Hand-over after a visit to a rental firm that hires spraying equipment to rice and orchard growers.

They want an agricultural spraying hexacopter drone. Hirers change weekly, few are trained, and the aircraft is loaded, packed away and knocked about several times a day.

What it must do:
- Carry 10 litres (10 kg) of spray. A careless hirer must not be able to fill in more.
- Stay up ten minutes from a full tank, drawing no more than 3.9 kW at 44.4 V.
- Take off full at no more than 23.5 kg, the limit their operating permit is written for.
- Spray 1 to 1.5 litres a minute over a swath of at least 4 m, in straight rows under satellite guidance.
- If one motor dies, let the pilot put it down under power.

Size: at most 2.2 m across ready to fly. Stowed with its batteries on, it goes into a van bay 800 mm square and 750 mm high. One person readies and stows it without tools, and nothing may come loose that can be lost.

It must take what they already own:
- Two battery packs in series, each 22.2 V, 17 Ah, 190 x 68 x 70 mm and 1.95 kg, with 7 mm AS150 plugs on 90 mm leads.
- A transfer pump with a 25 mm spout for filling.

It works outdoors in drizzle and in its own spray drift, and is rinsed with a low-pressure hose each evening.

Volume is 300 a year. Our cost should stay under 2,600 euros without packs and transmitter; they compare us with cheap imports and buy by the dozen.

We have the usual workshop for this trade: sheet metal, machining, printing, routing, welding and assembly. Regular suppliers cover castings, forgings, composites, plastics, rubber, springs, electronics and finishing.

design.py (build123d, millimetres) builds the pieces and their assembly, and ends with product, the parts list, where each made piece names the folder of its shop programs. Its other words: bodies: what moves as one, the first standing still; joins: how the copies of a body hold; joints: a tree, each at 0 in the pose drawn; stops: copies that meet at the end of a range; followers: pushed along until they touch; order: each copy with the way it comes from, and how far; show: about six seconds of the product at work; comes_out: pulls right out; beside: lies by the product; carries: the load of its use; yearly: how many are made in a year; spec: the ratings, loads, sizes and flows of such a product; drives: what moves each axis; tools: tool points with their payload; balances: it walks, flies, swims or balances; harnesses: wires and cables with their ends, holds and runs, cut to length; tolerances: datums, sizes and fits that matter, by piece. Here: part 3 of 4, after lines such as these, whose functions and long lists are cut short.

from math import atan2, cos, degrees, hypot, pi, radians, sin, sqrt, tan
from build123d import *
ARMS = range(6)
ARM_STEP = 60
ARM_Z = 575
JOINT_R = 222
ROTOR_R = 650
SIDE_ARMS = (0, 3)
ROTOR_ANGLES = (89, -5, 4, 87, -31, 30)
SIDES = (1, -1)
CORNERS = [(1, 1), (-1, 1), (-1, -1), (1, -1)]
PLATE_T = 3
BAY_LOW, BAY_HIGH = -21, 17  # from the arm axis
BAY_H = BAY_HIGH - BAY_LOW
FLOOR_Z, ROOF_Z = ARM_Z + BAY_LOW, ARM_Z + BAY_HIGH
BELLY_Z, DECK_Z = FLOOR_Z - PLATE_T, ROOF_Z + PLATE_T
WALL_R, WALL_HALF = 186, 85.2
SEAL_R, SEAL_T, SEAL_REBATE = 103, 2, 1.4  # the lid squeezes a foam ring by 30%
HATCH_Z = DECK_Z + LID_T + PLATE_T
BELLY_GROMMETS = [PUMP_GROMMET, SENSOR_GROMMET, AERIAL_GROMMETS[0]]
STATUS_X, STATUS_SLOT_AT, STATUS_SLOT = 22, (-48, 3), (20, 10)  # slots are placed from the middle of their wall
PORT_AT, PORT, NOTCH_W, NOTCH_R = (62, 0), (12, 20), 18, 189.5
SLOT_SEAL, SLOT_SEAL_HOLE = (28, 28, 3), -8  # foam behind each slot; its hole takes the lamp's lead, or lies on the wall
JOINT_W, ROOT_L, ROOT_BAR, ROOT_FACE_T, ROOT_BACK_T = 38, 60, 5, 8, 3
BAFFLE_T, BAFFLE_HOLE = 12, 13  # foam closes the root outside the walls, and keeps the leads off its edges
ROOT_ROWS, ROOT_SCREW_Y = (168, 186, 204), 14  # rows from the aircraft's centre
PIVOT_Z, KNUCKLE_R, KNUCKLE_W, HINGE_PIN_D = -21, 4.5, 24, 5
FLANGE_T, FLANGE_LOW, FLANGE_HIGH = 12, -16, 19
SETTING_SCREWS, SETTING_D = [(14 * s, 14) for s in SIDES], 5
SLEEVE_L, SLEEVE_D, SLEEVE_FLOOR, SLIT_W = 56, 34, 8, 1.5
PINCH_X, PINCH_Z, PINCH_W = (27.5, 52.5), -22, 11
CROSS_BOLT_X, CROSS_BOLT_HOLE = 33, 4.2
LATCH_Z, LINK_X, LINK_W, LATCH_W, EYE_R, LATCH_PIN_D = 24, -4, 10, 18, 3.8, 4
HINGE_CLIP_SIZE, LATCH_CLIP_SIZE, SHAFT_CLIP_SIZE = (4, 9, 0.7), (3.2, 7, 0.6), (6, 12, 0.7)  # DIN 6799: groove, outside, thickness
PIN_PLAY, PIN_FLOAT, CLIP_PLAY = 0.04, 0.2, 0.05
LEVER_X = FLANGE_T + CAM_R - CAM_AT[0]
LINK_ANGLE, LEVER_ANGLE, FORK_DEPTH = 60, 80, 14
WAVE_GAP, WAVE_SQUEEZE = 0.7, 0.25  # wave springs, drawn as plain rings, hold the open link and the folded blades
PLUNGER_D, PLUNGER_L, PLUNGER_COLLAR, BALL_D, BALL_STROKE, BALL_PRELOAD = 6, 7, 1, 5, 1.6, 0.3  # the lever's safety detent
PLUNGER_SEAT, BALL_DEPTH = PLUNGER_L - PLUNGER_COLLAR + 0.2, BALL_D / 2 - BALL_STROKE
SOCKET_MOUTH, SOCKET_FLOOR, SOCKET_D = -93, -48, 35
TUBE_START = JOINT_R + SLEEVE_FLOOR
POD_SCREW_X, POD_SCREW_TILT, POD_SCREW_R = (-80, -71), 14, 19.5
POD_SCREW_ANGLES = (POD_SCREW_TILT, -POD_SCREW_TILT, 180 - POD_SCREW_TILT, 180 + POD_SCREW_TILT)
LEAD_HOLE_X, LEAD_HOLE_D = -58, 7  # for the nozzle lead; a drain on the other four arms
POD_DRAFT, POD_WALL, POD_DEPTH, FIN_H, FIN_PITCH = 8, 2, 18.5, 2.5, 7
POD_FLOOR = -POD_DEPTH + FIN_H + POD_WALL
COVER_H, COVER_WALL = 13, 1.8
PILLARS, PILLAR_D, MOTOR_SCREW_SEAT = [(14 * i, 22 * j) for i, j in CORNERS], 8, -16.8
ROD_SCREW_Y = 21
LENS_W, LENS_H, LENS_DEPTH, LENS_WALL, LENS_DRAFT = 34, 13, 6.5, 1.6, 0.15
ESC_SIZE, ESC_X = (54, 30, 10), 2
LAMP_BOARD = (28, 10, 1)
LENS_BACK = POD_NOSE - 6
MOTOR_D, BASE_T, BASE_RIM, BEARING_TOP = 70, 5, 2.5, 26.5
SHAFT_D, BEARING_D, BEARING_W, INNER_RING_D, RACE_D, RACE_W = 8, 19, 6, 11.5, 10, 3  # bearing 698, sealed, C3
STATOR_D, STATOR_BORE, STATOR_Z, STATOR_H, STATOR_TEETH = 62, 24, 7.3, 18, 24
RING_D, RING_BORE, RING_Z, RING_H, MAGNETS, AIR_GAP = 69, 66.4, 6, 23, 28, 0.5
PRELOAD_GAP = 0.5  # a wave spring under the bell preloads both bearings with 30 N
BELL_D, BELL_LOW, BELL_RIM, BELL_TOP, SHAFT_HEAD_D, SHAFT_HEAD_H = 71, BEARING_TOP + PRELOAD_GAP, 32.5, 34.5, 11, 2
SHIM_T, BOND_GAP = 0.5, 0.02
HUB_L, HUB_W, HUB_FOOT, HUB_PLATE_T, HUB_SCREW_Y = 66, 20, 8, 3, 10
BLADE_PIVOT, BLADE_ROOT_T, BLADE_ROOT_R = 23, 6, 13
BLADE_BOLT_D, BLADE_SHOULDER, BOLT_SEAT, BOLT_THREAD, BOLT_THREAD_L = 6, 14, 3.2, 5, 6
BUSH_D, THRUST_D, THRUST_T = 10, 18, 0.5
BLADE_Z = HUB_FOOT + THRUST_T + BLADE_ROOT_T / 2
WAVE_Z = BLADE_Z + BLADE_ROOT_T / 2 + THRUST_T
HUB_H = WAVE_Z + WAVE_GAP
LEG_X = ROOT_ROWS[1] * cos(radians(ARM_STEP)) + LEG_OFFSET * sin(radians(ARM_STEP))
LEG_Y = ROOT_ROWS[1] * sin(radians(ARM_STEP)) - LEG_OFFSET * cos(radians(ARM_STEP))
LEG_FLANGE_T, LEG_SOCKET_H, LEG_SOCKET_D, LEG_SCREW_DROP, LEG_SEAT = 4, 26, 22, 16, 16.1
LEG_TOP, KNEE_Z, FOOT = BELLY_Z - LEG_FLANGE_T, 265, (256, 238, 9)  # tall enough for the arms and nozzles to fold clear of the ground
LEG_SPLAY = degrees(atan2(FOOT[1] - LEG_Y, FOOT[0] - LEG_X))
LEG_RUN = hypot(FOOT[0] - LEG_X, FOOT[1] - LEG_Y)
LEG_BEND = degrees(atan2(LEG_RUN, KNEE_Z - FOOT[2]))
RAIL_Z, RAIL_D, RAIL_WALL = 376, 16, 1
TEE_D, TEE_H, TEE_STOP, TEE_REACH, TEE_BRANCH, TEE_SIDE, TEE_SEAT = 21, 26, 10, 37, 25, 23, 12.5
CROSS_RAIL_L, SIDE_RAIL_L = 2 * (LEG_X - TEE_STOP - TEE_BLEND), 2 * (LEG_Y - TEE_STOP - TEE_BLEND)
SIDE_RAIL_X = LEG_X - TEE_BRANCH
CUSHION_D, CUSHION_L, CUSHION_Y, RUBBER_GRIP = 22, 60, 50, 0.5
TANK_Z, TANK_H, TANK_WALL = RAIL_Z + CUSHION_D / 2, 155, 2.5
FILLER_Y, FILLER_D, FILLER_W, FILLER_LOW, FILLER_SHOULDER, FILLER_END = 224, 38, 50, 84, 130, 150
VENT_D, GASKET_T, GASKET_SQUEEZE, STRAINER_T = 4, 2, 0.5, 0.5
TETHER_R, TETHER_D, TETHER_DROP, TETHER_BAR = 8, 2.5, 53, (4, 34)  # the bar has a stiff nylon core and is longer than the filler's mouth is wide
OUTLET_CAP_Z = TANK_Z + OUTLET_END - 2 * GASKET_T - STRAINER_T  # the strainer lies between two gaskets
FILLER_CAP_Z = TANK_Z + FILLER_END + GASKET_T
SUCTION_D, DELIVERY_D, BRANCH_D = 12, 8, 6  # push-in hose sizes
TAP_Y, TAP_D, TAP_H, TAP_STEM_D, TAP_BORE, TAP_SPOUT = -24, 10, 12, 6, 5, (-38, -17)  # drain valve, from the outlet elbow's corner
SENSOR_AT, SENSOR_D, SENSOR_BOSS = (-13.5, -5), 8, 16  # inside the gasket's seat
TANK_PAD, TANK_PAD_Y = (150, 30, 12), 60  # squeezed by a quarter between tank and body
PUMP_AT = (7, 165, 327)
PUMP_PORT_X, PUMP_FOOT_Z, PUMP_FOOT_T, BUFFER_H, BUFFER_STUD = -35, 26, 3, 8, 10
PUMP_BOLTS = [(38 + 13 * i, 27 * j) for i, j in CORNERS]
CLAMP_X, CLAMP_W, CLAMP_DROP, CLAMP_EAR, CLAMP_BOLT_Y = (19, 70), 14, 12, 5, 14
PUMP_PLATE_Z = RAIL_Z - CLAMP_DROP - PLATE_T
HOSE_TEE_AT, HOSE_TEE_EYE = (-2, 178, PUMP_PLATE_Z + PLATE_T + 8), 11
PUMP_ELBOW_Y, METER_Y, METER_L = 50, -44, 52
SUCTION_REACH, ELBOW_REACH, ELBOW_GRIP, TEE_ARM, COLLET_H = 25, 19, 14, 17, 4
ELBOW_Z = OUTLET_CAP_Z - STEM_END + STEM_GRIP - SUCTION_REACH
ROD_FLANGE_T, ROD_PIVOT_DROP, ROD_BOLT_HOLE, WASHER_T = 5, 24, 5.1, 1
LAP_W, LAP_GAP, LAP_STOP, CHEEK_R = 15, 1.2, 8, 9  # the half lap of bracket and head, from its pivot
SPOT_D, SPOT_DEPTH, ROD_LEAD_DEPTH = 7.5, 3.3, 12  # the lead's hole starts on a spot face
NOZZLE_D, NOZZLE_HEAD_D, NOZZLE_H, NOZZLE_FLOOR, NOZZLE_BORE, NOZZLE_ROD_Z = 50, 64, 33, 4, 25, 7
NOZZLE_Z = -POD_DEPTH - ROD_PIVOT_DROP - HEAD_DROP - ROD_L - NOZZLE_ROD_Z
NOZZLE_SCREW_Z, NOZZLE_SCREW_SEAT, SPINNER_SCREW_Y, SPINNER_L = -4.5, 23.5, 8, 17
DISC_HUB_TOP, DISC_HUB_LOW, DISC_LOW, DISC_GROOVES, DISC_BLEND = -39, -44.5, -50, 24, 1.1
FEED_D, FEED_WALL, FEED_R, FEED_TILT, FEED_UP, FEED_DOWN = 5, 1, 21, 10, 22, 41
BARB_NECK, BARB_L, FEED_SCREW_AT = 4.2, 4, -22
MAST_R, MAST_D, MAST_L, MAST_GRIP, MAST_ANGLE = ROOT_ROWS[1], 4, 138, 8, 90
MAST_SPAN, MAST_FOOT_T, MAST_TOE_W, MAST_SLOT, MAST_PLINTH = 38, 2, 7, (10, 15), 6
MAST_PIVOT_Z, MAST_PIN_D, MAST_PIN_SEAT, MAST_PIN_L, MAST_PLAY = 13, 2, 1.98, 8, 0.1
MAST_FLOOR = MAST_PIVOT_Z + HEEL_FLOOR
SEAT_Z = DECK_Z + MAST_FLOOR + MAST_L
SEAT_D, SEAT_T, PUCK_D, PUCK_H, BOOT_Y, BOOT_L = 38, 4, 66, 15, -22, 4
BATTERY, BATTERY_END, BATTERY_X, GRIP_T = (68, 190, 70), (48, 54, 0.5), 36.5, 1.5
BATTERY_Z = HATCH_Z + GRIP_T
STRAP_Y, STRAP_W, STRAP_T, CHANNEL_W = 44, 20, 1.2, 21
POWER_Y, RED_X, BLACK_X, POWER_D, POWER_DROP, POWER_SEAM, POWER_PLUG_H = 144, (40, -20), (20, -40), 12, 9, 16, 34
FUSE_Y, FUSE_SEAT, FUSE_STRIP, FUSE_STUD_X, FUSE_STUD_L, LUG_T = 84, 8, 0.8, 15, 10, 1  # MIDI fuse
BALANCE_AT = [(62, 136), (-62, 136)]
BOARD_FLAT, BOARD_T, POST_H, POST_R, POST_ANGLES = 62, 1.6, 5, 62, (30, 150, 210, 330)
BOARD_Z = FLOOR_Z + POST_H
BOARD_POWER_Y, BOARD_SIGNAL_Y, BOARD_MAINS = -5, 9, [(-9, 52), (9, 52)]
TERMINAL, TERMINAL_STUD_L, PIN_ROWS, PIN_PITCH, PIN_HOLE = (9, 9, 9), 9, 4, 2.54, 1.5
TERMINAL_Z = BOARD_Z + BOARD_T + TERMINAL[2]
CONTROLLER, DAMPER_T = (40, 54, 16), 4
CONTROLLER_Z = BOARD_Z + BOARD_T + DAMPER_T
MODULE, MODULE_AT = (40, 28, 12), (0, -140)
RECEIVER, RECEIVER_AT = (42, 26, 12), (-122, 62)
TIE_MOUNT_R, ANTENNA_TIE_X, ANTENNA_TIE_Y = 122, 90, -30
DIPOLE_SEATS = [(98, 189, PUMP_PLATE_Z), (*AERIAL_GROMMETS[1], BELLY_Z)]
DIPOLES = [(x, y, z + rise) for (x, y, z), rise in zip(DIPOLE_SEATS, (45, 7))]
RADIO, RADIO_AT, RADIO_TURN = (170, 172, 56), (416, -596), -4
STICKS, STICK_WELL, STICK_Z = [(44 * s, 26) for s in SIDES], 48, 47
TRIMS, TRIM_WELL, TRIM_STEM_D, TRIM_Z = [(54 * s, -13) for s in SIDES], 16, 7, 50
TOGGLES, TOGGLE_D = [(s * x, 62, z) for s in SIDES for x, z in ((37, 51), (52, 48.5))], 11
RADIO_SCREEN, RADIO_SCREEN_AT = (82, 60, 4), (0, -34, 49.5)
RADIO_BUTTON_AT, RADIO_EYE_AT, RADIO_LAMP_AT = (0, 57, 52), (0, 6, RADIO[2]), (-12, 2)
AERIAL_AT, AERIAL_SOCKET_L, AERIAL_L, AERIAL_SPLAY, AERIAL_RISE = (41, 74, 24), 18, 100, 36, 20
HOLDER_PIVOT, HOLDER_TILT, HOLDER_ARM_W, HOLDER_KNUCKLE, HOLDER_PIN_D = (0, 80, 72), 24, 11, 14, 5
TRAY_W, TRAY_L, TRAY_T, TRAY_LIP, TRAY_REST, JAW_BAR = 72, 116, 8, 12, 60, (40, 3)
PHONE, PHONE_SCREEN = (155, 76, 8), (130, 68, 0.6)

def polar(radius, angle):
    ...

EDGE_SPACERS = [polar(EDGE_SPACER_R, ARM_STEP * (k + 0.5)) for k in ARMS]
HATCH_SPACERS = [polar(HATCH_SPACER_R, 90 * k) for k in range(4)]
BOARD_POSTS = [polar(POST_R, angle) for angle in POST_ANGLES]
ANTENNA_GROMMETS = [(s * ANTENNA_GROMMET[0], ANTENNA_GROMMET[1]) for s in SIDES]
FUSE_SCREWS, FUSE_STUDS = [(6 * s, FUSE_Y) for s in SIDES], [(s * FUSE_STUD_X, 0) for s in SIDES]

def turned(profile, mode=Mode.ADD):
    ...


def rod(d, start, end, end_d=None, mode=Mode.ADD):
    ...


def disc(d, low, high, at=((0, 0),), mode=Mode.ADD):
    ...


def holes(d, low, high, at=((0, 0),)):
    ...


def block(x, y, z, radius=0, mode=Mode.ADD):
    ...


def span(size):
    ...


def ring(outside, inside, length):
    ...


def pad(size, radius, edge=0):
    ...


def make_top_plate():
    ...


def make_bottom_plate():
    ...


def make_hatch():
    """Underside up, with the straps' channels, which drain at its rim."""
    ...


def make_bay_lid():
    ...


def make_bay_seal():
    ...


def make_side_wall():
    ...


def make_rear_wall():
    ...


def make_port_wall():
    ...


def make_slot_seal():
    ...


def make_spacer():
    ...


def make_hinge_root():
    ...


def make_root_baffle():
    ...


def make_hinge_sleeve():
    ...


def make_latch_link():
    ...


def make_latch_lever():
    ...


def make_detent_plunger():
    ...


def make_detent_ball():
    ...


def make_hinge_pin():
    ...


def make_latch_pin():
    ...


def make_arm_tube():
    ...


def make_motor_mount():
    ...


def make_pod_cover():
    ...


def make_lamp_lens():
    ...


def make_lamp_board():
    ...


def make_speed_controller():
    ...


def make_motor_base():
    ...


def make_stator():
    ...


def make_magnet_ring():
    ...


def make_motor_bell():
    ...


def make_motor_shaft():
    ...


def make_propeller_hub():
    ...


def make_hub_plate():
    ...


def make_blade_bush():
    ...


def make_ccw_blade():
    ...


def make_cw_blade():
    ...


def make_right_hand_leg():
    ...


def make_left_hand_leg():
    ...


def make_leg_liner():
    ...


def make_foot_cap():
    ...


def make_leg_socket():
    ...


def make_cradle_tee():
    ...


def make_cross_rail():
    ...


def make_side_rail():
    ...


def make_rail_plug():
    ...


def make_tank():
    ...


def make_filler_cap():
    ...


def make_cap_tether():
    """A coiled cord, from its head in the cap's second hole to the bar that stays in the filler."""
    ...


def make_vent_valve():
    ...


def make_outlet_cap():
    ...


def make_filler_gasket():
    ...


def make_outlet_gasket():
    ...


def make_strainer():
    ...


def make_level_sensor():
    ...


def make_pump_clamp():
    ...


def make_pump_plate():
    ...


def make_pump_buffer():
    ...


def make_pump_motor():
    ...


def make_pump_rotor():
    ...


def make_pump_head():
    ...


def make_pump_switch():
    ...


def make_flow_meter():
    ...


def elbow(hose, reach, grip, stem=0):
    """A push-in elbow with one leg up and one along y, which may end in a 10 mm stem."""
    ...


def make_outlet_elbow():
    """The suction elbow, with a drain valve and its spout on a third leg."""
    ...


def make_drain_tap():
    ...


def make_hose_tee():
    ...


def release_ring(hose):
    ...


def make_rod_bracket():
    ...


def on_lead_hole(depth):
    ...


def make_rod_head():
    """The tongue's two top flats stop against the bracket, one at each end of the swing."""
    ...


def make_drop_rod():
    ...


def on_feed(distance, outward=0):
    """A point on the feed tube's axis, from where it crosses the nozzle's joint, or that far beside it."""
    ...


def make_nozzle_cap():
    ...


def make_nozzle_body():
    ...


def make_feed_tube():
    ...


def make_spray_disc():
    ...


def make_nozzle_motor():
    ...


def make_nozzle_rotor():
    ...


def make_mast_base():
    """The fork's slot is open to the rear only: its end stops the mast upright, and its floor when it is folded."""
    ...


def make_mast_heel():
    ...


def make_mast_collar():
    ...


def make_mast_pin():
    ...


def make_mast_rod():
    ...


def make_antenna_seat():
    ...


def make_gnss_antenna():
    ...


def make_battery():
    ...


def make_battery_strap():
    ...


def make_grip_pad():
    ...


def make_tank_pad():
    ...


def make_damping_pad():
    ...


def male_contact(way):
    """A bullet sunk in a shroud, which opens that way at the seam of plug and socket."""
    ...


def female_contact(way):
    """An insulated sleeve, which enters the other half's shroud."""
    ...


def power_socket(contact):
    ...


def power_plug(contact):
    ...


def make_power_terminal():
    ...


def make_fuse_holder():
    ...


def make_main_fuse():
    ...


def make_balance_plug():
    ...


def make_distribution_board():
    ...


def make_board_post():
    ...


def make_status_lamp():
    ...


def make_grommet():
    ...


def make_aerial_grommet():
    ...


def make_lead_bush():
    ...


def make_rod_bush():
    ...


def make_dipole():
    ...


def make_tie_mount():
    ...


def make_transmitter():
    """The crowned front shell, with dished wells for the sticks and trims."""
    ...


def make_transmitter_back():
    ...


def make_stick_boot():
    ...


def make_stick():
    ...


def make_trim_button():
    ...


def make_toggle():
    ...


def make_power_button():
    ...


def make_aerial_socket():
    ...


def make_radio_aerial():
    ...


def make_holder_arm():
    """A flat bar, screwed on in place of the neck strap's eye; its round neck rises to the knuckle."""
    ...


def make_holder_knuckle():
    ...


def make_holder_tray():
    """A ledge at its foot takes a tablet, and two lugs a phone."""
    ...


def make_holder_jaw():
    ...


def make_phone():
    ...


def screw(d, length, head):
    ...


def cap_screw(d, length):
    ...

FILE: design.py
def button_screw(d, length):
    return screw(d, length, [(0.95 * d, 0), (0.95 * d, 0.1 * d), (0.8 * d, 0.33 * d), (0.45 * d, 0.55 * d), (0, 0.55 * d)])


def make_blade_bolt():
    with BuildPart() as part:
        add(screw(BOLT_THREAD, BLADE_SHOULDER + BOLT_THREAD_L, [(5, 0), (5, 2.5), (4.5, 3), (0, 3)]))
        disc(BLADE_BOLT_D - 0.03, -BLADE_SHOULDER, 0)  # f9
    return part.part


def lock_nut(d):
    flats, hexagon, height = {3: (5.5, 2.4, 4), 4: (7, 3.2, 5), 5: (8, 4.7, 6.2)}[d]
    with BuildPart() as part:
        with BuildSketch():
            RegularPolygon(flats / 2, 6, major_radius=False)
        extrude(amount=hexagon)
        rod(flats - 0.3, (0, 0, hexagon), (0, 0, height), flats - 1.2)
        holes(d, 0, height)
    return part.part


def set_screw(d, length):
    with BuildPart() as part:
        turned([(0, -length), (d / 2 - 0.4, -length), (d / 2, 0.4 - length), (d / 2, 0), (0, 0)])
        with BuildSketch():
            RegularPolygon(d / 4, 6, major_radius=False)
        extrude(amount=-d, mode=Mode.SUBTRACT)
    return part.part


def make_inner_ring():
    with BuildPart() as part:
        add(ring(INNER_RING_D, SHAFT_D, BEARING_W))
        with Locations((0, 0, (BEARING_W - RACE_W) / 2)):
            add(ring(BEARING_D, RACE_D, RACE_W), mode=Mode.SUBTRACT)
    return part.part


def make_outer_ring():
    with BuildPart() as part:  # the balls are drawn as a collar
        add(ring(BEARING_D, INNER_RING_D + 0.1, BEARING_W))
        with Locations((0, 0, (BEARING_W - RACE_W + 0.06) / 2)):
            add(ring(BEARING_D, RACE_D + 0.1, RACE_W - 0.06))
    return part.part


def e_clip(groove, outside, thickness):
    with BuildPart() as part:
        add(ring(outside, groove, thickness))
        block((0, outside), span(0.8 * groove), (0, thickness), mode=Mode.SUBTRACT)
    return part.part


# Places

def aim(point, way):
    """A place whose z axis points that way: a screw's head, or a nut, stands on that side."""
    return Plane(origin=point, z_dir=way).location


UP, DOWN = (0, 0, 1), (0, 0, -1)
ARM = [Pos(0, 0, ARM_Z) * Rot(0, 0, ARM_STEP * k) for k in ARMS]
JOINT = [arm * Pos(JOINT_R, 0, 0) for arm in ARM]
CLIP_SEAT = Plane(origin=(0, PIN_FLOAT + CLIP_PLAY / 2, 0), x_dir=UP, z_dir=(0, 1, 0)).location
HINGE_CLIP = [at * Pos(0, JOINT_W / 2, PIVOT_Z) * CLIP_SEAT for at in JOINT]
LATCH_CLIP = [at * Pos(x, LATCH_W / 2, LATCH_Z) * CLIP_SEAT * Rot(0, 0, 180) for at in JOINT for x in (LINK_X, LEVER_X)]
DETENT = [at * aim((LEVER_X + FORK_DEPTH - PLUNGER_COLLAR, 0, LATCH_Z), (-1, 0, 0)) for at in JOINT]
POD = [arm * Pos(ROTOR_R, 0, 0) for arm in ARM]
MOTOR = [pod * Pos(0, 0, COVER_H) for pod in POD]
ROTOR = [MOTOR[k] * Rot(0, 0, ROTOR_ANGLES[k] - ARM_STEP * k) for k in ARMS]
HUB = [rotor * Pos(0, 0, BELL_TOP) for rotor in ROTOR]
BLADE = [hub * Rot(0, 0, turn) * Pos(BLADE_PIVOT, 0, 0) for hub in HUB for turn in (0, 180)]
WALL = [Rot(0, 0, ARM_STEP * (k + 0.5)) * Plane(origin=(WALL_R, 0, FLOOR_Z + BAY_H / 2 - 0.05), x_dir=(0, 1, 0), z_dir=(1, 0, 0)).location for k in ARMS]
LEG_ARMS = [k for k in ARMS if k not in SIDE_ARMS]
LEG = [Pos(i * LEG_X, j * LEG_Y, LEG_TOP) * Rot(0, 0, degrees(atan2(j * sin(radians(LEG_SPLAY)), i * cos(radians(LEG_SPLAY))))) for i, j in CORNERS]
LEG_END = [place * Pos(LEG_RUN, 0, FOOT[2] - LEG_TOP) * Rot(0, 180 - LEG_BEND, 0) for place in LEG]
LEG_SOCKET = [Pos(i * LEG_X, j * LEG_Y, BELLY_Z) * Rot(0, 0, ARM_STEP * k + 90 + 90 * i * j) for k, (i, j) in zip(LEG_ARMS, CORNERS)]
TEE = [Plane(origin=(i * LEG_X, j * LEG_Y, RAIL_Z), x_dir=(i, 0, 0), z_dir=(0, 0, i * j)).location for i, j in CORNERS]
PUMP = Pos(PUMP_AT)
PUMP_ELBOW = PUMP * Pos(PUMP_PORT_X, PUMP_ELBOW_Y, 0) * Rot(0, 0, 180)
METER = PUMP * Pos(PUMP_PORT_X, METER_Y, 0)
ROD = [POD[k] * Pos(0, 0, -POD_DEPTH) for k in SIDE_ARMS]
ROD_PIVOT = [at * Pos(0, 0, -ROD_PIVOT_DROP) for at in ROD]
NOZZLE = [POD[k] * Pos(0, 0, NOZZLE_Z) for k in SIDE_ARMS]
MAST = [Pos(s * MAST_R, 0, 0) for s in SIDES]
MAST_PIVOT = [at * Pos(0, 0, DECK_Z + MAST_PIVOT_Z) for at in MAST]
RADIO_PLACE = Pos(*RADIO_AT, 0) * Rot(0, 0, RADIO_TURN)
HOLDER = RADIO_PLACE * Pos(HOLDER_PIVOT) * Rot(HOLDER_TILT, 0, 0)
PHONE_PLACE = HOLDER * Pos(0, TRAY_REST + PHONE[1] / 2, TRAY_T / 2)
AERIAL = [RADIO_PLACE * Plane(origin=(s * AERIAL_AT[0], *AERIAL_AT[1:]), x_dir=(s, 0, tan(radians(AERIAL_RISE))), z_dir=(0, 1, 0)).location for s in SIDES]

if __name__ == "__main__":
    root, sleeve, link, lever, hinge_pin, latch_pin = (make_hinge_root(), make_hinge_sleeve(), make_latch_link(), make_latch_lever(),
                                                       make_hinge_pin(), make_latch_pin())
    tube, mount, cover, lens, lamp_board, esc = (make_arm_tube(), make_motor_mount(), make_pod_cover(), make_lamp_lens(), make_lamp_board(),
                                                 make_speed_controller())
    base, stator, magnets, bell, shaft = make_motor_base(), make_stator(), make_magnet_ring(), make_motor_bell(), make_motor_shaft()
    hub, hub_plate, ccw_blade, cw_blade, blade_bolt = make_propeller_hub(), make_hub_plate(), make_ccw_blade(), make_cw_blade(), make_blade_bolt()
    wall, spacer, grommet, tie_mount, strap = make_side_wall(), make_spacer(), make_grommet(), make_tie_mount(), make_battery_strap()
    leg_socket, tee, plug, foot = make_leg_socket(), make_cradle_tee(), make_rail_plug(), make_foot_cap()
    baffle, plunger, ball, bush, slot_seal = make_root_baffle(), make_detent_plunger(), make_detent_ball(), make_blade_bush(), make_slot_seal()
    inner_ring, outer_ring = make_inner_ring(), make_outer_ring()
    thrust_washer, wave_washer = ring(THRUST_D, BLADE_BOLT_D + 0.2, THRUST_T), ring(12, 6.4, WAVE_GAP + WAVE_SQUEEZE)
    nut3, nut4, nut5 = lock_nut(3), lock_nut(4), lock_nut(5)
    m3x8, m3x12, m4x30 = cap_screw(3, 8), cap_screw(3, 12), cap_screw(4, 30)
    pod_screw, motor_screw, hub_screw = button_screw(3, 6), button_screw(4, 35), button_screw(4, 25)
    assembly = Compound(children=[
        Pos(0, 0, BELLY_Z) * make_bottom_plate(),  # Bottom plate-1
        Pos(0, 0, ROOF_Z) * make_top_plate(),  # Top plate-1
        Pos(0, 0, DECK_Z - SEAL_REBATE) * make_bay_seal(),  # Bay seal-1
        Pos(0, 0, DECK_Z) * make_bay_lid(),  # Bay lid-1
        Pos(0, 0, HATCH_Z) * Rot(180, 0, 0) * make_hatch(),  # Hatch-1
        WALL[0] * make_port_wall(),  # Port wall-1
        WALL[1] * make_rear_wall(),  # Rear wall-1
        *[at * wall for at in WALL[2:]],  # Side wall
        *[at * Pos(*slot, -SLOT_SEAL[2]) * slot_seal for at, slot in zip(WALL, (PORT_AT, STATUS_SLOT_AT))],  # Slot seal
        *[Pos(x, y, FLOOR_Z) * spacer for x, y in EDGE_SPACERS + HATCH_SPACERS],  # Spacer
        *[aim((x, y, BELLY_Z), DOWN) * m3x8 for x, y in EDGE_SPACERS + HATCH_SPACERS],  # Belly screw
        *[ARM[k] * aim((x, s * ROOT_SCREW_Y, BAY_LOW - PLATE_T), DOWN) * m3x8 for k in SIDE_ARMS for x in ROOT_ROWS[::2] for s in SIDES],  # Belly screw
        *[ARM[k] * aim((x, s * ROOT_SCREW_Y, LEG_TOP - ARM_Z), DOWN) * m3x12 for k in LEG_ARMS for x in ROOT_ROWS[::2] for s in SIDES],  # Socket screw
        *[Pos(x, y, DECK_Z) * m3x8 for x, y in EDGE_SPACERS],  # Deck screw
        *[ARM[k] * Pos(x, s * ROOT_SCREW_Y, DECK_Z - ARM_Z) * m3x8 for k in ARMS for x in ROOT_ROWS[::2 if k in SIDE_ARMS else 1] for s in SIDES],  # Deck screw
        *[Pos(x, y, HATCH_Z) * m3x12 for x, y in HATCH_SPACERS],  # Hatch screw
        *[Pos(x, y, BELLY_Z) * grommet for x, y in BELLY_GROMMETS],  # Grommet
        *[Pos(x, y, ROOF_Z) * grommet for x, y in ANTENNA_GROMMETS],  # Grommet

        *[at * root for at in JOINT],  # Hinge root
        *[at * Plane.YZ.offset(-ROOT_FACE_T - BAFFLE_T).location * Pos(0, BAY_LOW + BAY_H / 2, 0) * baffle for at in JOINT],  # Root baffle
        *[at * sleeve for at in JOINT],  # Hinge sleeve
        *[at * aim((0, -JOINT_W / 2, PIVOT_Z), (0, -1, 0)) * hinge_pin for at in JOINT],  # Hinge pin
        *[at * e_clip(*HINGE_CLIP_SIZE) for at in HINGE_CLIP],  # Hinge clip
        *[at * Pos(LINK_X, 0, LATCH_Z) * link for at in JOINT],  # Latch link
        *[at * Pos(LEVER_X, 0, LATCH_Z) * lever for at in JOINT],  # Latch lever
        *[at * aim((LINK_X, LINK_W / 2, LATCH_Z), (0, 1, 0)) * ring(8, 4.3, WAVE_GAP + WAVE_SQUEEZE) for at in JOINT],  # Link wave washer
        *[at * plunger for at in DETENT],  # Detent plunger
        *[at * Pos(0, 0, -BALL_DEPTH - BALL_PRELOAD) * ball for at in DETENT],  # Detent ball
        *[at * aim((x, -LATCH_W / 2, LATCH_Z), (0, -1, 0)) * latch_pin for at in JOINT for x in (LINK_X, LEVER_X)],  # Latch pin
        *[at * e_clip(*LATCH_CLIP_SIZE) for at in LATCH_CLIP],  # Latch clip
        *[at * aim((FLANGE_T, y, z), (1, 0, 0)) * set_screw(SETTING_D, FLANGE_T) for at in JOINT for y, z in SETTING_SCREWS],  # Setting screw
        *[at * aim((x, -PINCH_W / 2, PINCH_Z), (0, -1, 0)) * m3x12 for at in JOINT for x in PINCH_X],  # Pinch screw
        *[at * aim((CROSS_BOLT_X, -SLEEVE_D / 2, 0), (0, -1, 0)) * button_screw(4, 40) for at in JOINT],  # Cross bolt
        *[at * aim((CROSS_BOLT_X, SLEEVE_D / 2, 0), (0, 1, 0)) * nut4 for at in JOINT],  # Cross nut
        *[at * Pos(TUBE_START, 0, 0) * tube for at in ARM],  # Arm tube

        *[at * mount for at in POD],  # Motor mount

        *[at * aim((x, *polar(POD_SCREW_R, a)), (0, *polar(1, a))) * pod_screw for at in POD for a in POD_SCREW_ANGLES for x in POD_SCREW_X],  # Pod screw
        *[at * cover for at in POD],  # Pod cover
        *[at * Pos(ESC_X, 0, POD_FLOOR) * esc for at in POD],  # Speed controller
        *[at * Pos(LENS_BACK, 0, 0) * lens for at in POD],  # Lamp lens
        *[at * Plane.YZ.offset(LENS_BACK - LAMP_BOARD[2]).location * Pos(0, -LENS_H / 2, 0) * lamp_board for at in POD],  # Lamp board
        *[at * aim((x, y, MOTOR_SCREW_SEAT), DOWN) * motor_screw for at in POD for x, y in PILLARS],  # Motor screw
        *[at * base for at in MOTOR],  # Motor base
        *[at * Pos(0, 0, STATOR_Z) * stator for at in MOTOR],  # Motor stator
        *[at * Pos(0, 0, z) * outer_ring for at in MOTOR for z in (0, BEARING_TOP - BEARING_W)],  # Bearing outer ring
        *[at * Pos(0, 0, z) * inner_ring for at in ROTOR for z in (0, BEARING_TOP - BEARING_W)],  # Bearing inner ring
        *[at * Pos(0, 0, RING_Z) * magnets for at in ROTOR],  # Motor rotor
        *[at * bell for at in ROTOR],  # Motor bell
        *[at * shaft for at in ROTOR],  # Motor shaft
        *[at * Pos(0, 0, BEARING_TOP) * ring(11, SHAFT_D + 0.2, PRELOAD_GAP + WAVE_SQUEEZE) for at in ROTOR],  # Preload spring
        *[at * Pos(0, 0, -SHIM_T) * ring(10, SHAFT_D + 0.1, SHIM_T) for at in ROTOR],  # Shaft shim
        *[at * Pos(0, 0, -SHIM_T - 0.72) * e_clip(*SHAFT_CLIP_SIZE) for at in ROTOR],  # Shaft clip
        *[at * hub for at in HUB],  # Propeller hub
        *[at * Pos(0, 0, HUB_H) * hub_plate for at in HUB],  # Hub plate
        *[at * Pos(0, s * HUB_SCREW_Y, HUB_H + HUB_PLATE_T) * hub_screw for at in HUB for s in SIDES],  # Hub screw
        *[at * Pos(0, 0, HUB_FOOT - BOLT_SEAT + BLADE_SHOULDER) * blade_bolt for at in BLADE],  # Pivot bolt
        *[at * Pos(0, 0, z) * thrust_washer for at in BLADE for z in (HUB_FOOT, WAVE_Z - THRUST_T)],  # Friction washer
        *[at * Pos(0, 0, WAVE_Z) * wave_washer for at in BLADE],  # Wave washer
        *[at * Pos(0, 0, BLADE_Z) * ccw_blade for n, at in enumerate(BLADE) if n % 4 < 2],  # Propeller blade CCW
        *[at * Pos(0, 0, BLADE_Z) * cw_blade for n, at in enumerate(BLADE) if n % 4 > 1],  # Propeller blade CW
        *[at * Pos(0, 0, BLADE_Z) * bush for at in BLADE],  # Blade bush

        *[at * leg_socket for at in LEG_SOCKET],  # Leg socket
        *[at * aim((0, LEG_SOCKET_D / 2, -LEG_SCREW_DROP), (0, 1, 0)) * button_screw(4, 25) for at in LEG_SOCKET],  # Leg screw
        *[at * make_right_hand_leg() for at in LEG[::2]],  # Right hand leg
        *[at * make_left_hand_leg() for at in LEG[1::2]],  # Left hand leg
        *[Pos(i * LEG_X, j * LEG_Y, RAIL_Z) * make_leg_liner() for i, j in CORNERS],  # Leg liner
        *[at * foot for at in LEG_END],  # Foot cap
        *[at * tee for at in TEE],  # Cradle tee
        *[Pos(-CROSS_RAIL_L / 2, s * LEG_Y, RAIL_Z) * Rot(0, 90, 0) * make_cross_rail() for s in SIDES],  # Cross rail
        *[aim((s * SIDE_RAIL_X, -SIDE_RAIL_L / 2, RAIL_Z), (0, 1, 0)) * make_side_rail() for s in SIDES],  # Side rail
        *[aim((i * SIDE_RAIL_X, j * CUSHION_Y, RAIL_Z), (0, j, 0)) * ring(CUSHION_D, RAIL_D - RUBBER_GRIP, CUSHION_L) for i, j in CORNERS],  # Rail cushion
        *[at * aim((-TEE_STOP, 0, 0), (1, 0, 0)) * plug for at in TEE],  # Rail plug
        *[at * aim((-TEE_BRANCH, -TEE_STOP, 0), (0, 1, 0)) * plug for at in TEE],  # Rail plug
        *[at * aim((TEE_SEAT, 0, 0), (1, 0, 0)) * m4x30 for at in TEE],  # Cradle screw
        *[at * aim((-TEE_BRANCH, TEE_SEAT, 0), (0, 1, 0)) * m4x30 for at in TEE],  # Cradle screw

        Pos(0, 0, TANK_Z) * make_tank(),  # Tank-1
        *[Pos(0, s * TANK_PAD_Y, BELLY_Z - TANK_PAD[2]) * make_tank_pad() for s in SIDES],  # Tank pad
        Pos(0, FILLER_Y, FILLER_CAP_Z) * Rot(180, 0, 0) * make_filler_cap(),  # Filler cap-1
        Pos(0, FILLER_Y, FILLER_CAP_Z) * Rot(180, 0, 0) * make_vent_valve(),  # Vent valve-1
        Pos(0, FILLER_Y, FILLER_CAP_Z) * Rot(180, 0, 0) * Pos(TETHER_R, 0, 0) * make_cap_tether(),  # Cap tether-1
        Pos(0, FILLER_Y, FILLER_CAP_Z - GASKET_T) * make_filler_gasket(),  # Filler gasket-1
        Pos(0, 0, OUTLET_CAP_Z) * make_outlet_cap(),  # Outlet cap-1
        *[Pos(0, 0, OUTLET_CAP_Z + z) * make_outlet_gasket() for z in (-GASKET_SQUEEZE, GASKET_T + STRAINER_T)],  # Outlet gasket
        Pos(0, 0, OUTLET_CAP_Z + GASKET_T) * make_strainer(),  # Strainer-1
        Pos(*SENSOR_AT, OUTLET_CAP_Z) * make_level_sensor(),  # Level sensor-1
        Pos(0, 0, ELBOW_Z) * make_outlet_elbow(),  # Outlet elbow-1
        Pos(0, TAP_Y, ELBOW_Z) * make_drain_tap(),  # Drain tap-1
        *[Pos(0, 0, ELBOW_Z) * aim(Vector(way) * SUCTION_REACH, way) * release_ring(SUCTION_D) for way in (UP, (0, 1, 0))],  # Suction collet
        METER * aim((0, 0, -METER_L), DOWN) * release_ring(SUCTION_D),  # Suction collet-3
        METER * make_flow_meter(),  # Flow meter-1
        PUMP * make_pump_motor(),  # Pump motor-1
        PUMP * make_pump_rotor(),  # Pump rotor-1
        PUMP * make_pump_head(),  # Pump head-1
        PUMP * make_pump_switch(),  # Pump switch-1
        PUMP_ELBOW * elbow(DELIVERY_D, ELBOW_REACH, ELBOW_GRIP, 8),  # Pump elbow-1
        PUMP_ELBOW * Pos(0, 0, ELBOW_REACH) * release_ring(DELIVERY_D),  # Delivery collet-1
        Pos(HOSE_TEE_AT) * make_hose_tee(),  # Hose tee-1
        Pos(HOSE_TEE_AT) * Pos(0, 0, TEE_ARM) * release_ring(DELIVERY_D),  # Delivery collet-2
        *[Pos(HOSE_TEE_AT) * aim((s * TEE_ARM, 0, 0), (s, 0, 0)) * release_ring(BRANCH_D) for s in SIDES],  # Branch collet
        Pos(HOSE_TEE_AT) * Pos(0, HOSE_TEE_EYE, -5) * m3x12,  # Tee screw-1
        aim((HOSE_TEE_AT[0], HOSE_TEE_AT[1] + HOSE_TEE_EYE, PUMP_PLATE_Z), DOWN) * nut3,  # Tee nut-1
        Pos(*PUMP_AT[:2], PUMP_PLATE_Z) * make_pump_plate(),  # Pump plate-1
        *[PUMP * Pos(x, y, PUMP_FOOT_Z) * make_pump_buffer() for x, y in PUMP_BOLTS],  # Pump buffer
        *[PUMP * Pos(x, y, PUMP_FOOT_Z + BUFFER_H + PLATE_T) * button_screw(3, 6) for x, y in PUMP_BOLTS],  # Pump screw
        *[PUMP * aim((x, y, PUMP_FOOT_Z - PUMP_FOOT_T), DOWN) * nut3 for x, y in PUMP_BOLTS],  # Pump nut
        *[Pos(x, LEG_Y, RAIL_Z) * make_pump_clamp() for x in CLAMP_X],  # Pump clamp
        *[Pos(x, LEG_Y + CLAMP_BOLT_Y, RAIL_Z + CLAMP_EAR) * button_screw(4, 25) for x in CLAMP_X],  # Clamp screw
        *[aim((x, LEG_Y + CLAMP_BOLT_Y, PUMP_PLATE_Z), DOWN) * nut4 for x in CLAMP_X],  # Clamp nut

        *[POD[k] * Pos(LEAD_HOLE_X, 0, -SOCKET_D / 2) * make_lead_bush() for k in SIDE_ARMS],  # Lead bush
        *[at * make_rod_bracket() for at in ROD],  # Rod bracket
        *[at * aim((0, s * ROD_SCREW_Y, -ROD_FLANGE_T), DOWN) * m3x12 for at in ROD for s in SIDES],  # Rod screw
        *[at * aim((-LAP_W / 2, 0, 0), (-1, 0, 0)) * cap_screw(5, 25) for at in ROD_PIVOT],  # Rod bolt
        *[at * aim((-LAP_GAP / 2, 0, 0), (1, 0, 0)) * ring(15, 5.3, LAP_GAP) for at in ROD_PIVOT],  # Rod friction washer
        *[at * aim((LAP_W / 2, 0, 0), (1, 0, 0)) * ring(10, 5.3, WASHER_T) for at in ROD_PIVOT],  # Rod washer
        *[at * aim((LAP_W / 2 + WASHER_T, 0, 0), (1, 0, 0)) * nut5 for at in ROD_PIVOT],  # Rod nut
        *[at * make_rod_head() for at in ROD_PIVOT],  # Rod head
        *[at * aim(on_lead_hole(SPOT_DEPTH), on_lead_hole(0) - on_lead_hole(1)) * make_rod_bush() for at in ROD_PIVOT],  # Rod bush
        *[at * Pos(0, 0, NOZZLE_ROD_Z) * make_drop_rod() for at in NOZZLE],  # Drop rod
        *[at * make_nozzle_cap() for at in NOZZLE],  # Nozzle cap
        *[at * make_nozzle_body() for at in NOZZLE],  # Nozzle body
        *[at * aim((0, s * NOZZLE_SCREW_SEAT, NOZZLE_SCREW_Z), (0, s, 0)) * button_screw(3, 16) for at in NOZZLE for s in SIDES],  # Nozzle screw
        *[at * aim(on_feed(-FEED_DOWN), Vector(on_feed(1)) - on_feed(0)) * make_feed_tube() for at in NOZZLE],  # Feed tube
        *[at * aim(on_feed(FEED_SCREW_AT, FEED_D / 2 + 12), Vector(on_feed(0, 1)) - on_feed(0)) * set_screw(3, 12) for at in NOZZLE],  # Feed screw
        *[at * Pos(0, 0, NOZZLE_FLOOR - NOZZLE_H) * make_nozzle_motor() for at in NOZZLE],  # Nozzle motor
        *[at * make_nozzle_rotor() for at in NOZZLE],  # Nozzle spindle
        *[at * aim((0, s * SPINNER_SCREW_Y, -NOZZLE_H), DOWN) * button_screw(3, 8) for at in NOZZLE for s in SIDES],  # Nozzle motor screw
        *[at * make_spray_disc() for at in NOZZLE],  # Spray disc
        *[at * aim((0, 0, DISC_HUB_LOW), DOWN) * nut4 for at in NOZZLE],  # Disc nut

        *[at * Pos(0, 0, DECK_Z) * make_mast_base() for at in MAST],  # Mast base
        *[at * Pos(0, s * ROOT_SCREW_Y, DECK_Z + MAST_FOOT_T) * cap_screw(3, 10) for at in MAST for s in SIDES],  # Mast screw
        *[at * make_mast_heel() for at in MAST_PIVOT],  # Mast heel
        *[at * aim((-MAST_PIN_L / 2, 0, 0), (1, 0, 0)) * make_mast_pin() for at in MAST_PIVOT],  # Mast pin
        *[at * Pos(0, 0, DECK_Z) * make_mast_collar() for at in MAST],  # Mast collar
        *[at * Pos(0, 0, DECK_Z + MAST_FLOOR) * make_mast_rod() for at in MAST],  # Mast rod
        *[at * Pos(0, 0, SEAT_Z) * make_antenna_seat() for at in MAST],  # Antenna seat
        *[at * Pos(0, 0, SEAT_Z + SEAT_T) * make_gnss_antenna() for at in MAST],  # GNSS antenna

        Pos(0, 0, BOARD_Z) * make_distribution_board(),  # Distribution board-1
        *[Pos(x, y, BOARD_Z + BOARD_T) * make_power_terminal() for x, y in BOARD_MAINS],  # Power terminal
        *[Pos(x, y, TERMINAL_Z + LUG_T) * nut5 for x, y in BOARD_MAINS],  # Terminal nut
        *[Pos(x, y, FLOOR_Z) * make_board_post() for x, y in BOARD_POSTS],  # Board post
        *[aim((x, y, BELLY_Z), DOWN) * cap_screw(3, 16) for x, y in BOARD_POSTS],  # Board screw
        *[Pos(x, y, BOARD_Z + BOARD_T) * nut3 for x, y in BOARD_POSTS],  # Board nut
        Pos(0, 0, BOARD_Z + BOARD_T) * make_damping_pad(),  # Damping pad-1
        Pos(0, 0, CONTROLLER_Z) * pad(CONTROLLER, 3, 1.5),  # Flight controller-1
        Pos(*MODULE_AT, FLOOR_Z) * pad(MODULE, 2, 1),  # Power module-1
        Pos(*RECEIVER_AT, FLOOR_Z) * pad(RECEIVER, 2, 1),  # Receiver-1
        *[Pos(at) * make_aerial_grommet() for at in DIPOLE_SEATS],  # Aerial grommet
        *[Pos(at) * make_dipole() for at in DIPOLES],  # Dipole
        WALL[1] * Pos(-STATUS_X, 1, PLATE_T) * make_status_lamp(),  # Status lamp-1
        *[at * Pos(TIE_MOUNT_R, 0, BAY_LOW) * tie_mount for at in ARM],  # Tie mount
        *[Pos(s * ANTENNA_TIE_X, ANTENNA_TIE_Y, FLOOR_Z) * tie_mount for s in SIDES],  # Tie mount
        *[Pos(s * BATTERY_X, 0, HATCH_Z) * make_grip_pad() for s in SIDES],  # Grip pad
        *[Pos(s * BATTERY_X, 0, BATTERY_Z) * make_battery() for s in SIDES],  # Battery
        *[Pos(s * BATTERY_X, t * (BATTERY[1] / 2 - 1), BATTERY_Z + BATTERY[2] / 2) * Rot(-90 * t, 0, 0) * pad(BATTERY_END, 12) for s in SIDES for t in SIDES],  # Pack end plate
        *[Pos(s * BATTERY_X, t * STRAP_Y, BATTERY_Z) * strap for s in SIDES for t in SIDES],  # Strap
        *[Pos(x, POWER_Y, DECK_Z) * power_socket(male_contact) for x in RED_X],  # Red socket
        *[Pos(x, POWER_Y, DECK_Z) * power_socket(female_contact) for x in BLACK_X],  # Black socket
        *[aim((x, POWER_Y, ROOF_Z), DOWN) * ring(16, POWER_D, 5) for x in RED_X + BLACK_X],  # Socket nut
        Pos(0, FUSE_Y, FLOOR_Z) * make_fuse_holder(),  # Fuse holder-1
        *[aim((x, y, BELLY_Z), DOWN) * m3x8 for x, y in FUSE_SCREWS],  # Holder screw
        Pos(0, FUSE_Y, FLOOR_Z + FUSE_SEAT) * make_main_fuse(),  # Main fuse-1
        *[Pos(x, FUSE_Y, FLOOR_Z + FUSE_SEAT + FUSE_STRIP + LUG_T) * nut5 for x, y in FUSE_STUDS],  # Fuse nut
        *[Pos(x, POWER_Y, DECK_Z) * power_plug(female_contact) for x in RED_X],  # Red plug
        *[Pos(x, POWER_Y, DECK_Z) * power_plug(male_contact) for x in BLACK_X],  # Black plug
        *[Pos(x, y, DECK_Z) * make_balance_plug() for x, y in BALANCE_AT],  # Balance plug

        RADIO_PLACE * make_transmitter(),  # Transmitter-1
        RADIO_PLACE * make_transmitter_back(),  # Transmitter back-1
        *[RADIO_PLACE * Pos(x, y, STICK_Z) * make_stick_boot() for x, y in STICKS],  # Transmitter boot
        *[RADIO_PLACE * Pos(x, y, STICK_Z) * make_stick() for x, y in STICKS],  # Transmitter stick
        *[RADIO_PLACE * Pos(x, y, TRIM_Z) * make_trim_button() for x, y in TRIMS],  # Transmitter trim
        *[RADIO_PLACE * Pos(x, y, TRIM_Z) * ring(TRIM_WELL, TRIM_STEM_D, 2.5) for x, y in TRIMS],  # Transmitter bezel
        *[RADIO_PLACE * Pos(at) * make_toggle() for at in TOGGLES],  # Transmitter toggle
        RADIO_PLACE * Pos(RADIO_BUTTON_AT) * make_power_button(),  # Transmitter button-1
        *[at * make_aerial_socket() for at in AERIAL],  # Transmitter ferrule
        *[at * Pos(0, 0, AERIAL_SOCKET_L) * make_radio_aerial() for at in AERIAL],  # Transmitter aerial
        RADIO_PLACE * Pos(RADIO_SCREEN_AT) * pad(RADIO_SCREEN, 5),  # Transmitter screen-1
        RADIO_PLACE * make_holder_arm(),  # Holder arm-1
        RADIO_PLACE * make_holder_knuckle(),  # Holder knuckle-1
        HOLDER * make_holder_tray(),  # Holder tray-1
        HOLDER * make_holder_jaw(),  # Holder jaw-1
        PHONE_PLACE * make_phone(),  # Phone-1
        PHONE_PLACE * Pos(0, 0, PHONE[2] - PHONE_SCREEN[2]) * pad(PHONE_SCREEN, 1),  # Phone screen-1
    ])


# The product

def point(place, *local):
    return [round(v, 3) for v in (place * Pos(*local)).position]


def way(place, *local):
    return [round(v, 6) for v in (place * Pos(*local)).position - place.position]


def one(name, k=0):
    return f"{name}-{k + 1}"


def some(name, count, k=0):
    """The k-th set of that many copies."""
    return [one(name, k * count + n) for n in range(count)]


def blade_copy(n):
    return one("Propeller blade CW" if n % 4 > 1 else "Propeller blade CCW", n // 4 * 2 + n % 2)


def leg_copy(n):
    return one("Left hand leg" if n % 2 else "Right hand leg", n // 2)


def put(copies, source=None, travel=40, **more):
    step = {"put": [copies] if isinstance(copies, str) else copies, **more}
    return {**step, "from": list(source), "travel": travel} if source else step


def group(name, steps, source, travel, **more):
    return [{"group": name, "steps": steps}, put("@" + name, source, travel, **more)]


def thread(male, d, pitch, start, end):
    return {"male": male, "d": d, "pitch": pitch, "from": list(start), "to": list(end)}


def made(material, finish, *names):
    return {name: {"folder": name.lower().replace(" ", "_"), "material": material, "finish": finish} for name in names}


def standard(size, *names, finish="stainless steel"):
    return {name: {"bought": size, "finish": finish} for name in names}


def bought(name, material, finish, grams, *threads):
    return {"bought": name, "material": material, "finish": finish, "grams": grams, **({"threads": list(threads)} if threads else {})}


LAMINATE = "phenolic laminate"
ALLOY, STRONG_ALLOY = "aluminium 6061-T6", "aluminium 7075-T6"
CARBON, BLACK, BLACK_ANODISED, GREY_ANODISED = "#1d1e20 plastic", "#141416 plastic", "#18181a anodised", "#77787a anodised"
MOTOR_KIT = "frameless brushless outer-rotor motor 6218, 150 rpm/V, 44.4 V 1900 W"
PUMP_UNIT = "diaphragm pump with brushless motor, driver and pressure switch, 44.4 V 60 W, 5 L/min"
NOZZLE_UNIT = "sealed brushless motor with driver and two ball bearings, 44.4 V 20 W, 10000 rpm"
BATTERY_UNIT = "lithium polymer pack 6S 22.2 V 17 Ah with leads"
PLUNGER_UNIT = "press-in ball spring plunger 6 x 7, 12 to 24 N"
TAP_UNIT = "push-in elbow 12 mm with hand drain valve"
RADIO_UNIT = "2.4 GHz radio transmitter with phone holder on a torque hinge"

# Screws in metal threads are set with medium threadlocker.
PIECES = {
    **made(LAMINATE, CARBON, "Bottom plate", "Top plate", "Hatch", "Bay lid", "Rear wall", "Port wall", "Side wall", "Arm tube", "Drop rod", "Pump plate"),
    **made(ALLOY, GREY_ANODISED, "Hinge root", "Latch lever"),
    **made(STRONG_ALLOY, GREY_ANODISED, "Latch link"),
    **made(ALLOY, "anodised aluminium", "Hinge sleeve", "Spacer", "Rail plug", "Leg liner"),
    **made(ALLOY, BLACK_ANODISED, "Motor base", "Motor bell", "Propeller hub", "Hub plate", "Leg socket", "Right hand leg", "Left hand leg", "Cross rail",
           "Side rail", "Pump clamp", "Rod bracket", "Rod head", "Nozzle cap", "Mast base", "Mast collar", "Antenna seat"),
    **made("aluminium A380", "black paint", "Motor mount"),
    **made("stainless steel 303", "stainless steel", "Latch pin", "Mast heel"),
    **made("stainless steel 420", "stainless steel", "Hinge pin", "Motor shaft"),
    **made("stainless steel 316", "stainless steel", "Feed tube", "Mast rod"),
    **made("brass C360", "brass", "Blade bush"),
    **made("PA6-GF30", BLACK, "Pod cover", "Cradle tee"),
    **made("PA6-GF30", "#232425 plastic", "Propeller blade CCW", "Propeller blade CW"),
    **made("PC", "#46f08c plastic", "Lamp lens"),
    **made("HDPE", "#e6d200 plastic", "Tank"),
    **made("PP", "white plastic", "Filler cap", "Outlet cap"),
    **made("acetal (POM)", BLACK, "Nozzle body"),
    **made("acetal (POM)", "#8c1c24 plastic", "Spray disc"),
    **made("rubber FKM", "black rubber", "Filler gasket", "Outlet gasket"),
    **made("rubber EPDM", "black rubber", "Grip pad"),
    **made("foam", "black foam", "Tank pad", "Damping pad", "Bay seal", "Slot seal", "Root baffle"),  # closed-cell EPDM
    **made("FR4", "green plastic", "Distribution board", "Lamp board"),
    **standard("ISO4762 M3x8", "Belly screw", "Deck screw", "Holder screw"),
    **standard("ISO4762 M3x12", "Socket screw", "Hatch screw", "Pinch screw", "Tee screw", "Rod screw"),
    **standard("ISO4762 M3x10", "Mast screw"),
    **standard("ISO2338 2x8", "Mast pin"),
    **standard("ISO4762 M3x16", "Board screw"),
    **standard("ISO4762 M4x30", "Cradle screw"),
    **standard("ISO4762 M5x25", "Rod bolt"),
    **standard("ISO4026 M3x12", "Feed screw"),
    **standard("ISO4026 M5x12", "Setting screw"),
    **standard("ISO7380 M3x6", "Pod screw", "Pump screw"),
    **standard("ISO7380 M3x8", "Nozzle motor screw"),
    **standard("ISO7380 M3x16", "Nozzle screw"),
    **standard("ISO7380 M4x40", "Cross bolt"),
    **standard("ISO7380 M4x25", "Hub screw", "Leg screw", "Clamp screw"),
    **standard("ISO7380 M4x35", "Motor screw"),
    **standard("ISO10511 M3", "Tee nut", "Pump nut", "Board nut"),
    **standard("ISO10511 M4", "Cross nut", "Clamp nut", "Disc nut"),
    **standard("ISO7040 M5", "Rod nut", "Fuse nut", "Terminal nut"),
    **standard("DIN6799 3.2", "Latch clip"),
    **standard("DIN6799 4", "Hinge clip"),
    **standard("DIN6799 6", "Shaft clip"),
    **standard("NYLON M5", "Rod washer", finish=BLACK),
    **standard("BEARING 698", "Bearing outer ring", "Bearing inner ring"),
    "Rod friction washer": bought("nylon washer DIN 9021 M5, 15 x 5.3 x 1.2", "PA6", BLACK, 0.2),
    "Shaft shim": bought("shim ring 8 x 10 x 0.5", "stainless steel 304", "stainless steel", 0.15),
    **{name: {**bought(f"wave spring washer {size}", "stainless steel 304", "stainless steel", grams), "flexible": True}
       for name, size, grams in (("Preload spring", "8.2 x 11, 30 N at 0.5 high", 0.05), ("Link wave washer", "4.3 x 8, 30 N at 0.7 high", 0.05),
                                 ("Wave washer", "6.4 x 12, 80 N at 0.7 high", 0.15))},
    "Friction washer": bought("acetal thrust washer 6.2 x 18 x 0.5", "acetal (POM)", BLACK, 0.15),
    "Pivot bolt": bought("hardened low-head shoulder screw 6 x 14, M5, with locking patch", "stainless steel 420", "blackened steel", 6,
                         thread(True, BOLT_THREAD, 0.8, (0, 0, -BLADE_SHOULDER), (0, 0, -BLADE_SHOULDER - BOLT_THREAD_L))),
    "Detent plunger": bought(PLUNGER_UNIT, "stainless steel 303", "stainless steel", 0.5),
    "Detent ball": bought(PLUNGER_UNIT, "stainless steel 420", "stainless steel", 0.5),
    "Motor stator": bought(MOTOR_KIT, "electrical steel M270-35A", "copper", 235),
    "Motor rotor": bought(MOTOR_KIT, "steel", "black paint", 80),
    "Speed controller": bought("potted sensorless speed controller, 52 V 60 A, with fused lamp and nozzle outputs", "epoxy", BLACK, 45),
    "Foot cap": bought("rubber end cap for 16 mm tube", "rubber EPDM", "black rubber", 3),
    "Rail cushion": bought("EPDM sleeve for 16 mm tube, 22 x 60", "rubber EPDM", "black rubber", 12),
    "Strainer": bought("stainless mesh strainer disc 50 mm", "stainless steel 316", "stainless steel", 3),
    "Level sensor": bought("empty-tank sensor 5 V, M8 x 1 with face seal", "brass", "brass", 24, thread(True, SENSOR_D, 1, (0, 0, -SENSOR_BOSS), (0, 0, 0))),
    "Vent valve": bought("snap-in duckbill valve for a 4 mm hole", "rubber FKM", "white rubber", 0.2),
    "Cap tether": bought("snap-in filler cap tether for a 4 mm hole, coiled 2.5 mm cord with 34 mm bar", "rubber FKM", "black rubber", 2),
    "Outlet elbow": bought(TAP_UNIT, "PBT", BLACK, 26),
    "Drain tap": bought(TAP_UNIT, "acetal (POM)", "#8c1c24 plastic", 2),
    "Pump elbow": bought("push-in elbow 8 mm, M10 x 1", "PBT", BLACK, 12, thread(True, 10, 1, (0, ELBOW_REACH, 0), (0, ELBOW_REACH + 8, 0))),
    "Hose tee": bought("push-in reducing tee 8 to 6 mm with 0.3 bar check valve", "PBT", BLACK, 12),
    **{name: bought(f"push-in release collet {d} mm", "acetal (POM)", "#1c5fd0 plastic", 1)
       for name, d in (("Suction collet", SUCTION_D), ("Delivery collet", DELIVERY_D), ("Branch collet", BRANCH_D))},
    "Flow meter": bought("turbine flow meter 0.2 to 6 L/min, 5 V", "acetal (POM)", BLACK, 40,
                         thread(True, 10, 1, (0, -METER_Y - 31, 0), (0, -METER_Y - 23, 0))),
    "Pump motor": bought(PUMP_UNIT, "aluminium", "#26272a paint", 170),
    "Pump rotor": bought(PUMP_UNIT, "steel", "steel", 95),
    "Pump head": bought(PUMP_UNIT, "PP", "#d9d9d0 plastic", 108, *[thread(False, 10, 1, (PUMP_PORT_X, s * 31, 0), (PUMP_PORT_X, s * 20, 0)) for s in SIDES]),
    "Pump switch": bought(PUMP_UNIT, "PP", BLACK, 15),
    "Pump buffer": bought("rubber-metal buffer 10 x 8, M3 stud and M3 socket", "steel", "black rubber", 2,  # rubber between two steel ends
                          thread(True, 3, 0.5, (0, 0, 0), (0, 0, -BUFFER_STUD)), thread(False, 3, 0.5, (0, 0, BUFFER_H), (0, 0, BUFFER_H - 4))),
    "Nozzle motor": bought(NOZZLE_UNIT, "aluminium", BLACK_ANODISED, 30,
                           *[thread(False, 3, 0.5, (0, s * SPINNER_SCREW_Y, 0), (0, s * SPINNER_SCREW_Y, 5)) for s in SIDES]),
    "Nozzle spindle": bought(NOZZLE_UNIT, "stainless steel 316", "stainless steel", 8, thread(True, 4, 0.7, (0, 0, DISC_HUB_LOW + 1), (0, 0, DISC_LOW))),
    "GNSS antenna": bought("GNSS receiver with compass, 5 V", "ASA", "white plastic", 45),
    "Board post": bought("hexagon spacer M3 x 5, tapped through", "brass", "brass", 0.8, thread(False, 3, 0.5, (0, 0, 0), (0, 0, POST_H))),
    "Flight controller": bought("agricultural flight controller with gyroscopes, accelerometers and barometer, 5 V 3 W", "aluminium", GREY_ANODISED, 56),
    "Power module": bought("power module 11 to 54 V in, 5 V 3 A out, with 1:20 pack voltage output", "aluminium", BLACK_ANODISED, 28),
    "Receiver": bought("2.4 GHz radio receiver, 5 V", "ABS", BLACK, 16),
    "Dipole": bought("2.4 GHz sleeve dipole aerial with semi-rigid stem, on its coax", "PVC", BLACK, 3),
    "Aerial grommet": bought("rubber grommet for a 7 mm hole and a 2 mm lead", "rubber EPDM", "black rubber", 0.4),
    "Status lamp": bought("status LED module 5 V 0.5 W", "PC", BLACK, 10),
    "Tie mount": bought("self-adhesive cable tie mount 19 x 19", "PA6", BLACK, 1),
    "Grommet": bought("rubber grommet for a 7 mm hole", "rubber EPDM", "black rubber", 0.3),
    "Rod bush": bought("push-in rubber bush for a 6 mm hole", "rubber EPDM", "black rubber", 0.1),
    "Lead bush": bought("snap-in rubber bush for a 7 mm hole", "rubber EPDM", "black rubber", 0.3),
    "Battery": bought(BATTERY_UNIT, "lithium polymer", "#45474a plastic", 1945),
    "Pack end plate": bought(BATTERY_UNIT, "FR4", BLACK, 2.5),
    "Strap": bought("hook-and-loop strap 20 x 400", "fabric", "black fabric", 6),
    **{name: bought(f"AS150 panel socket 150 A, M12 x 1, {kind}", "PA6", finish, 12, thread(True, POWER_D, 1, (0, 0, -1), (0, 0, -POWER_DROP)))
       for name, kind, finish in (("Red socket", "shrouded anti-spark male, red", "red plastic"), ("Black socket", "female, black", BLACK))},
    "Socket nut": bought("knurled ring nut M12 x 1", "PA6", BLACK, 0.5, thread(False, POWER_D, 1, (0, 0, 0), (0, 0, 5))),
    "Fuse holder": bought("MIDI fuse holder 58 V 200 A with two M5 studs and two M3 inserts", "PA6", BLACK, 12,
                          *[thread(True, 5, 0.8, (x, y, FUSE_SEAT), (x, y, FUSE_SEAT + FUSE_STUD_L)) for x, y in FUSE_STUDS],
                          *[thread(False, 3, 0.5, (x, 0, 0), (x, 0, FUSE_SEAT - 2)) for x, y in FUSE_SCREWS]),
    "Power terminal": bought("tinned board power terminal 180 A, 16 pins, M5 stud", "brass", "tin", 8,
                             thread(True, 5, 0.8, (0, 0, TERMINAL[2]), (0, 0, TERMINAL[2] + TERMINAL_STUD_L))),
    "Main fuse": bought("MIDI bolt-down fuse 58 V 150 A", "copper", BLACK, 5),
    "Red plug": bought("AS150 plug 7 mm 150 A, female, red", "PA6", "red plastic", 10),
    "Black plug": bought("AS150 plug 7 mm 150 A, shrouded male, black", "PA6", BLACK, 10),
    "Balance plug": bought("JST XH 7 balance plug", "PA6", "white plastic", 1.5),
    "Transmitter": bought(RADIO_UNIT, "ABS", "#68708a plastic", 150),
    "Transmitter back": bought(RADIO_UNIT, "ABS", "#5c6278 plastic", 305),
    "Transmitter boot": bought(RADIO_UNIT, "rubber", "black rubber", 8),
    **{f"Transmitter {name}": bought(RADIO_UNIT, "aluminium", "anodised aluminium", grams)
       for name, grams in (("stick", 4), ("trim", 2), ("toggle", 3), ("button", 2), ("ferrule", 4))},
    "Transmitter bezel": bought(RADIO_UNIT, "ABS", BLACK, 0.5),
    "Transmitter aerial": bought(RADIO_UNIT, "ABS", "#3c3d48 plastic", 10),
    "Transmitter screen": bought(RADIO_UNIT, "PC", BLACK, 25),
    "Holder arm": bought(RADIO_UNIT, "aluminium", "anodised aluminium", 10),

    "Holder knuckle": bought(RADIO_UNIT, "PA6", BLACK, 4),
    "Holder tray": bought(RADIO_UNIT, "ABS", "#777a90 plastic", 40),
    "Holder jaw": bought(RADIO_UNIT, "ABS", "#55576a plastic", 15),
    "Phone": {**bought("smartphone", "aluminium", "#2b2b33 plastic", 165), "prop": True},
    "Phone screen": {**bought("smartphone", "glass", "#2c4018 plastic", 15), "prop": True},
}
RADIO_COPIES = ["Transmitter-1", "Holder arm-1", "Holder knuckle-1",
                *[copy for name, count in (("back", 1), ("screen", 1), ("button", 1), ("boot", 2), ("stick", 2), ("trim", 2), ("bezel", 2), ("toggle", 4),
                                           ("ferrule", 2), ("aerial", 2)) for copy in some(f"Transmitter {name}", count)]]
HOLDER_TRAY, PHONE_COPIES = ["Holder tray-1", "Holder jaw-1"], ["Phone-1", "Phone screen-1"]
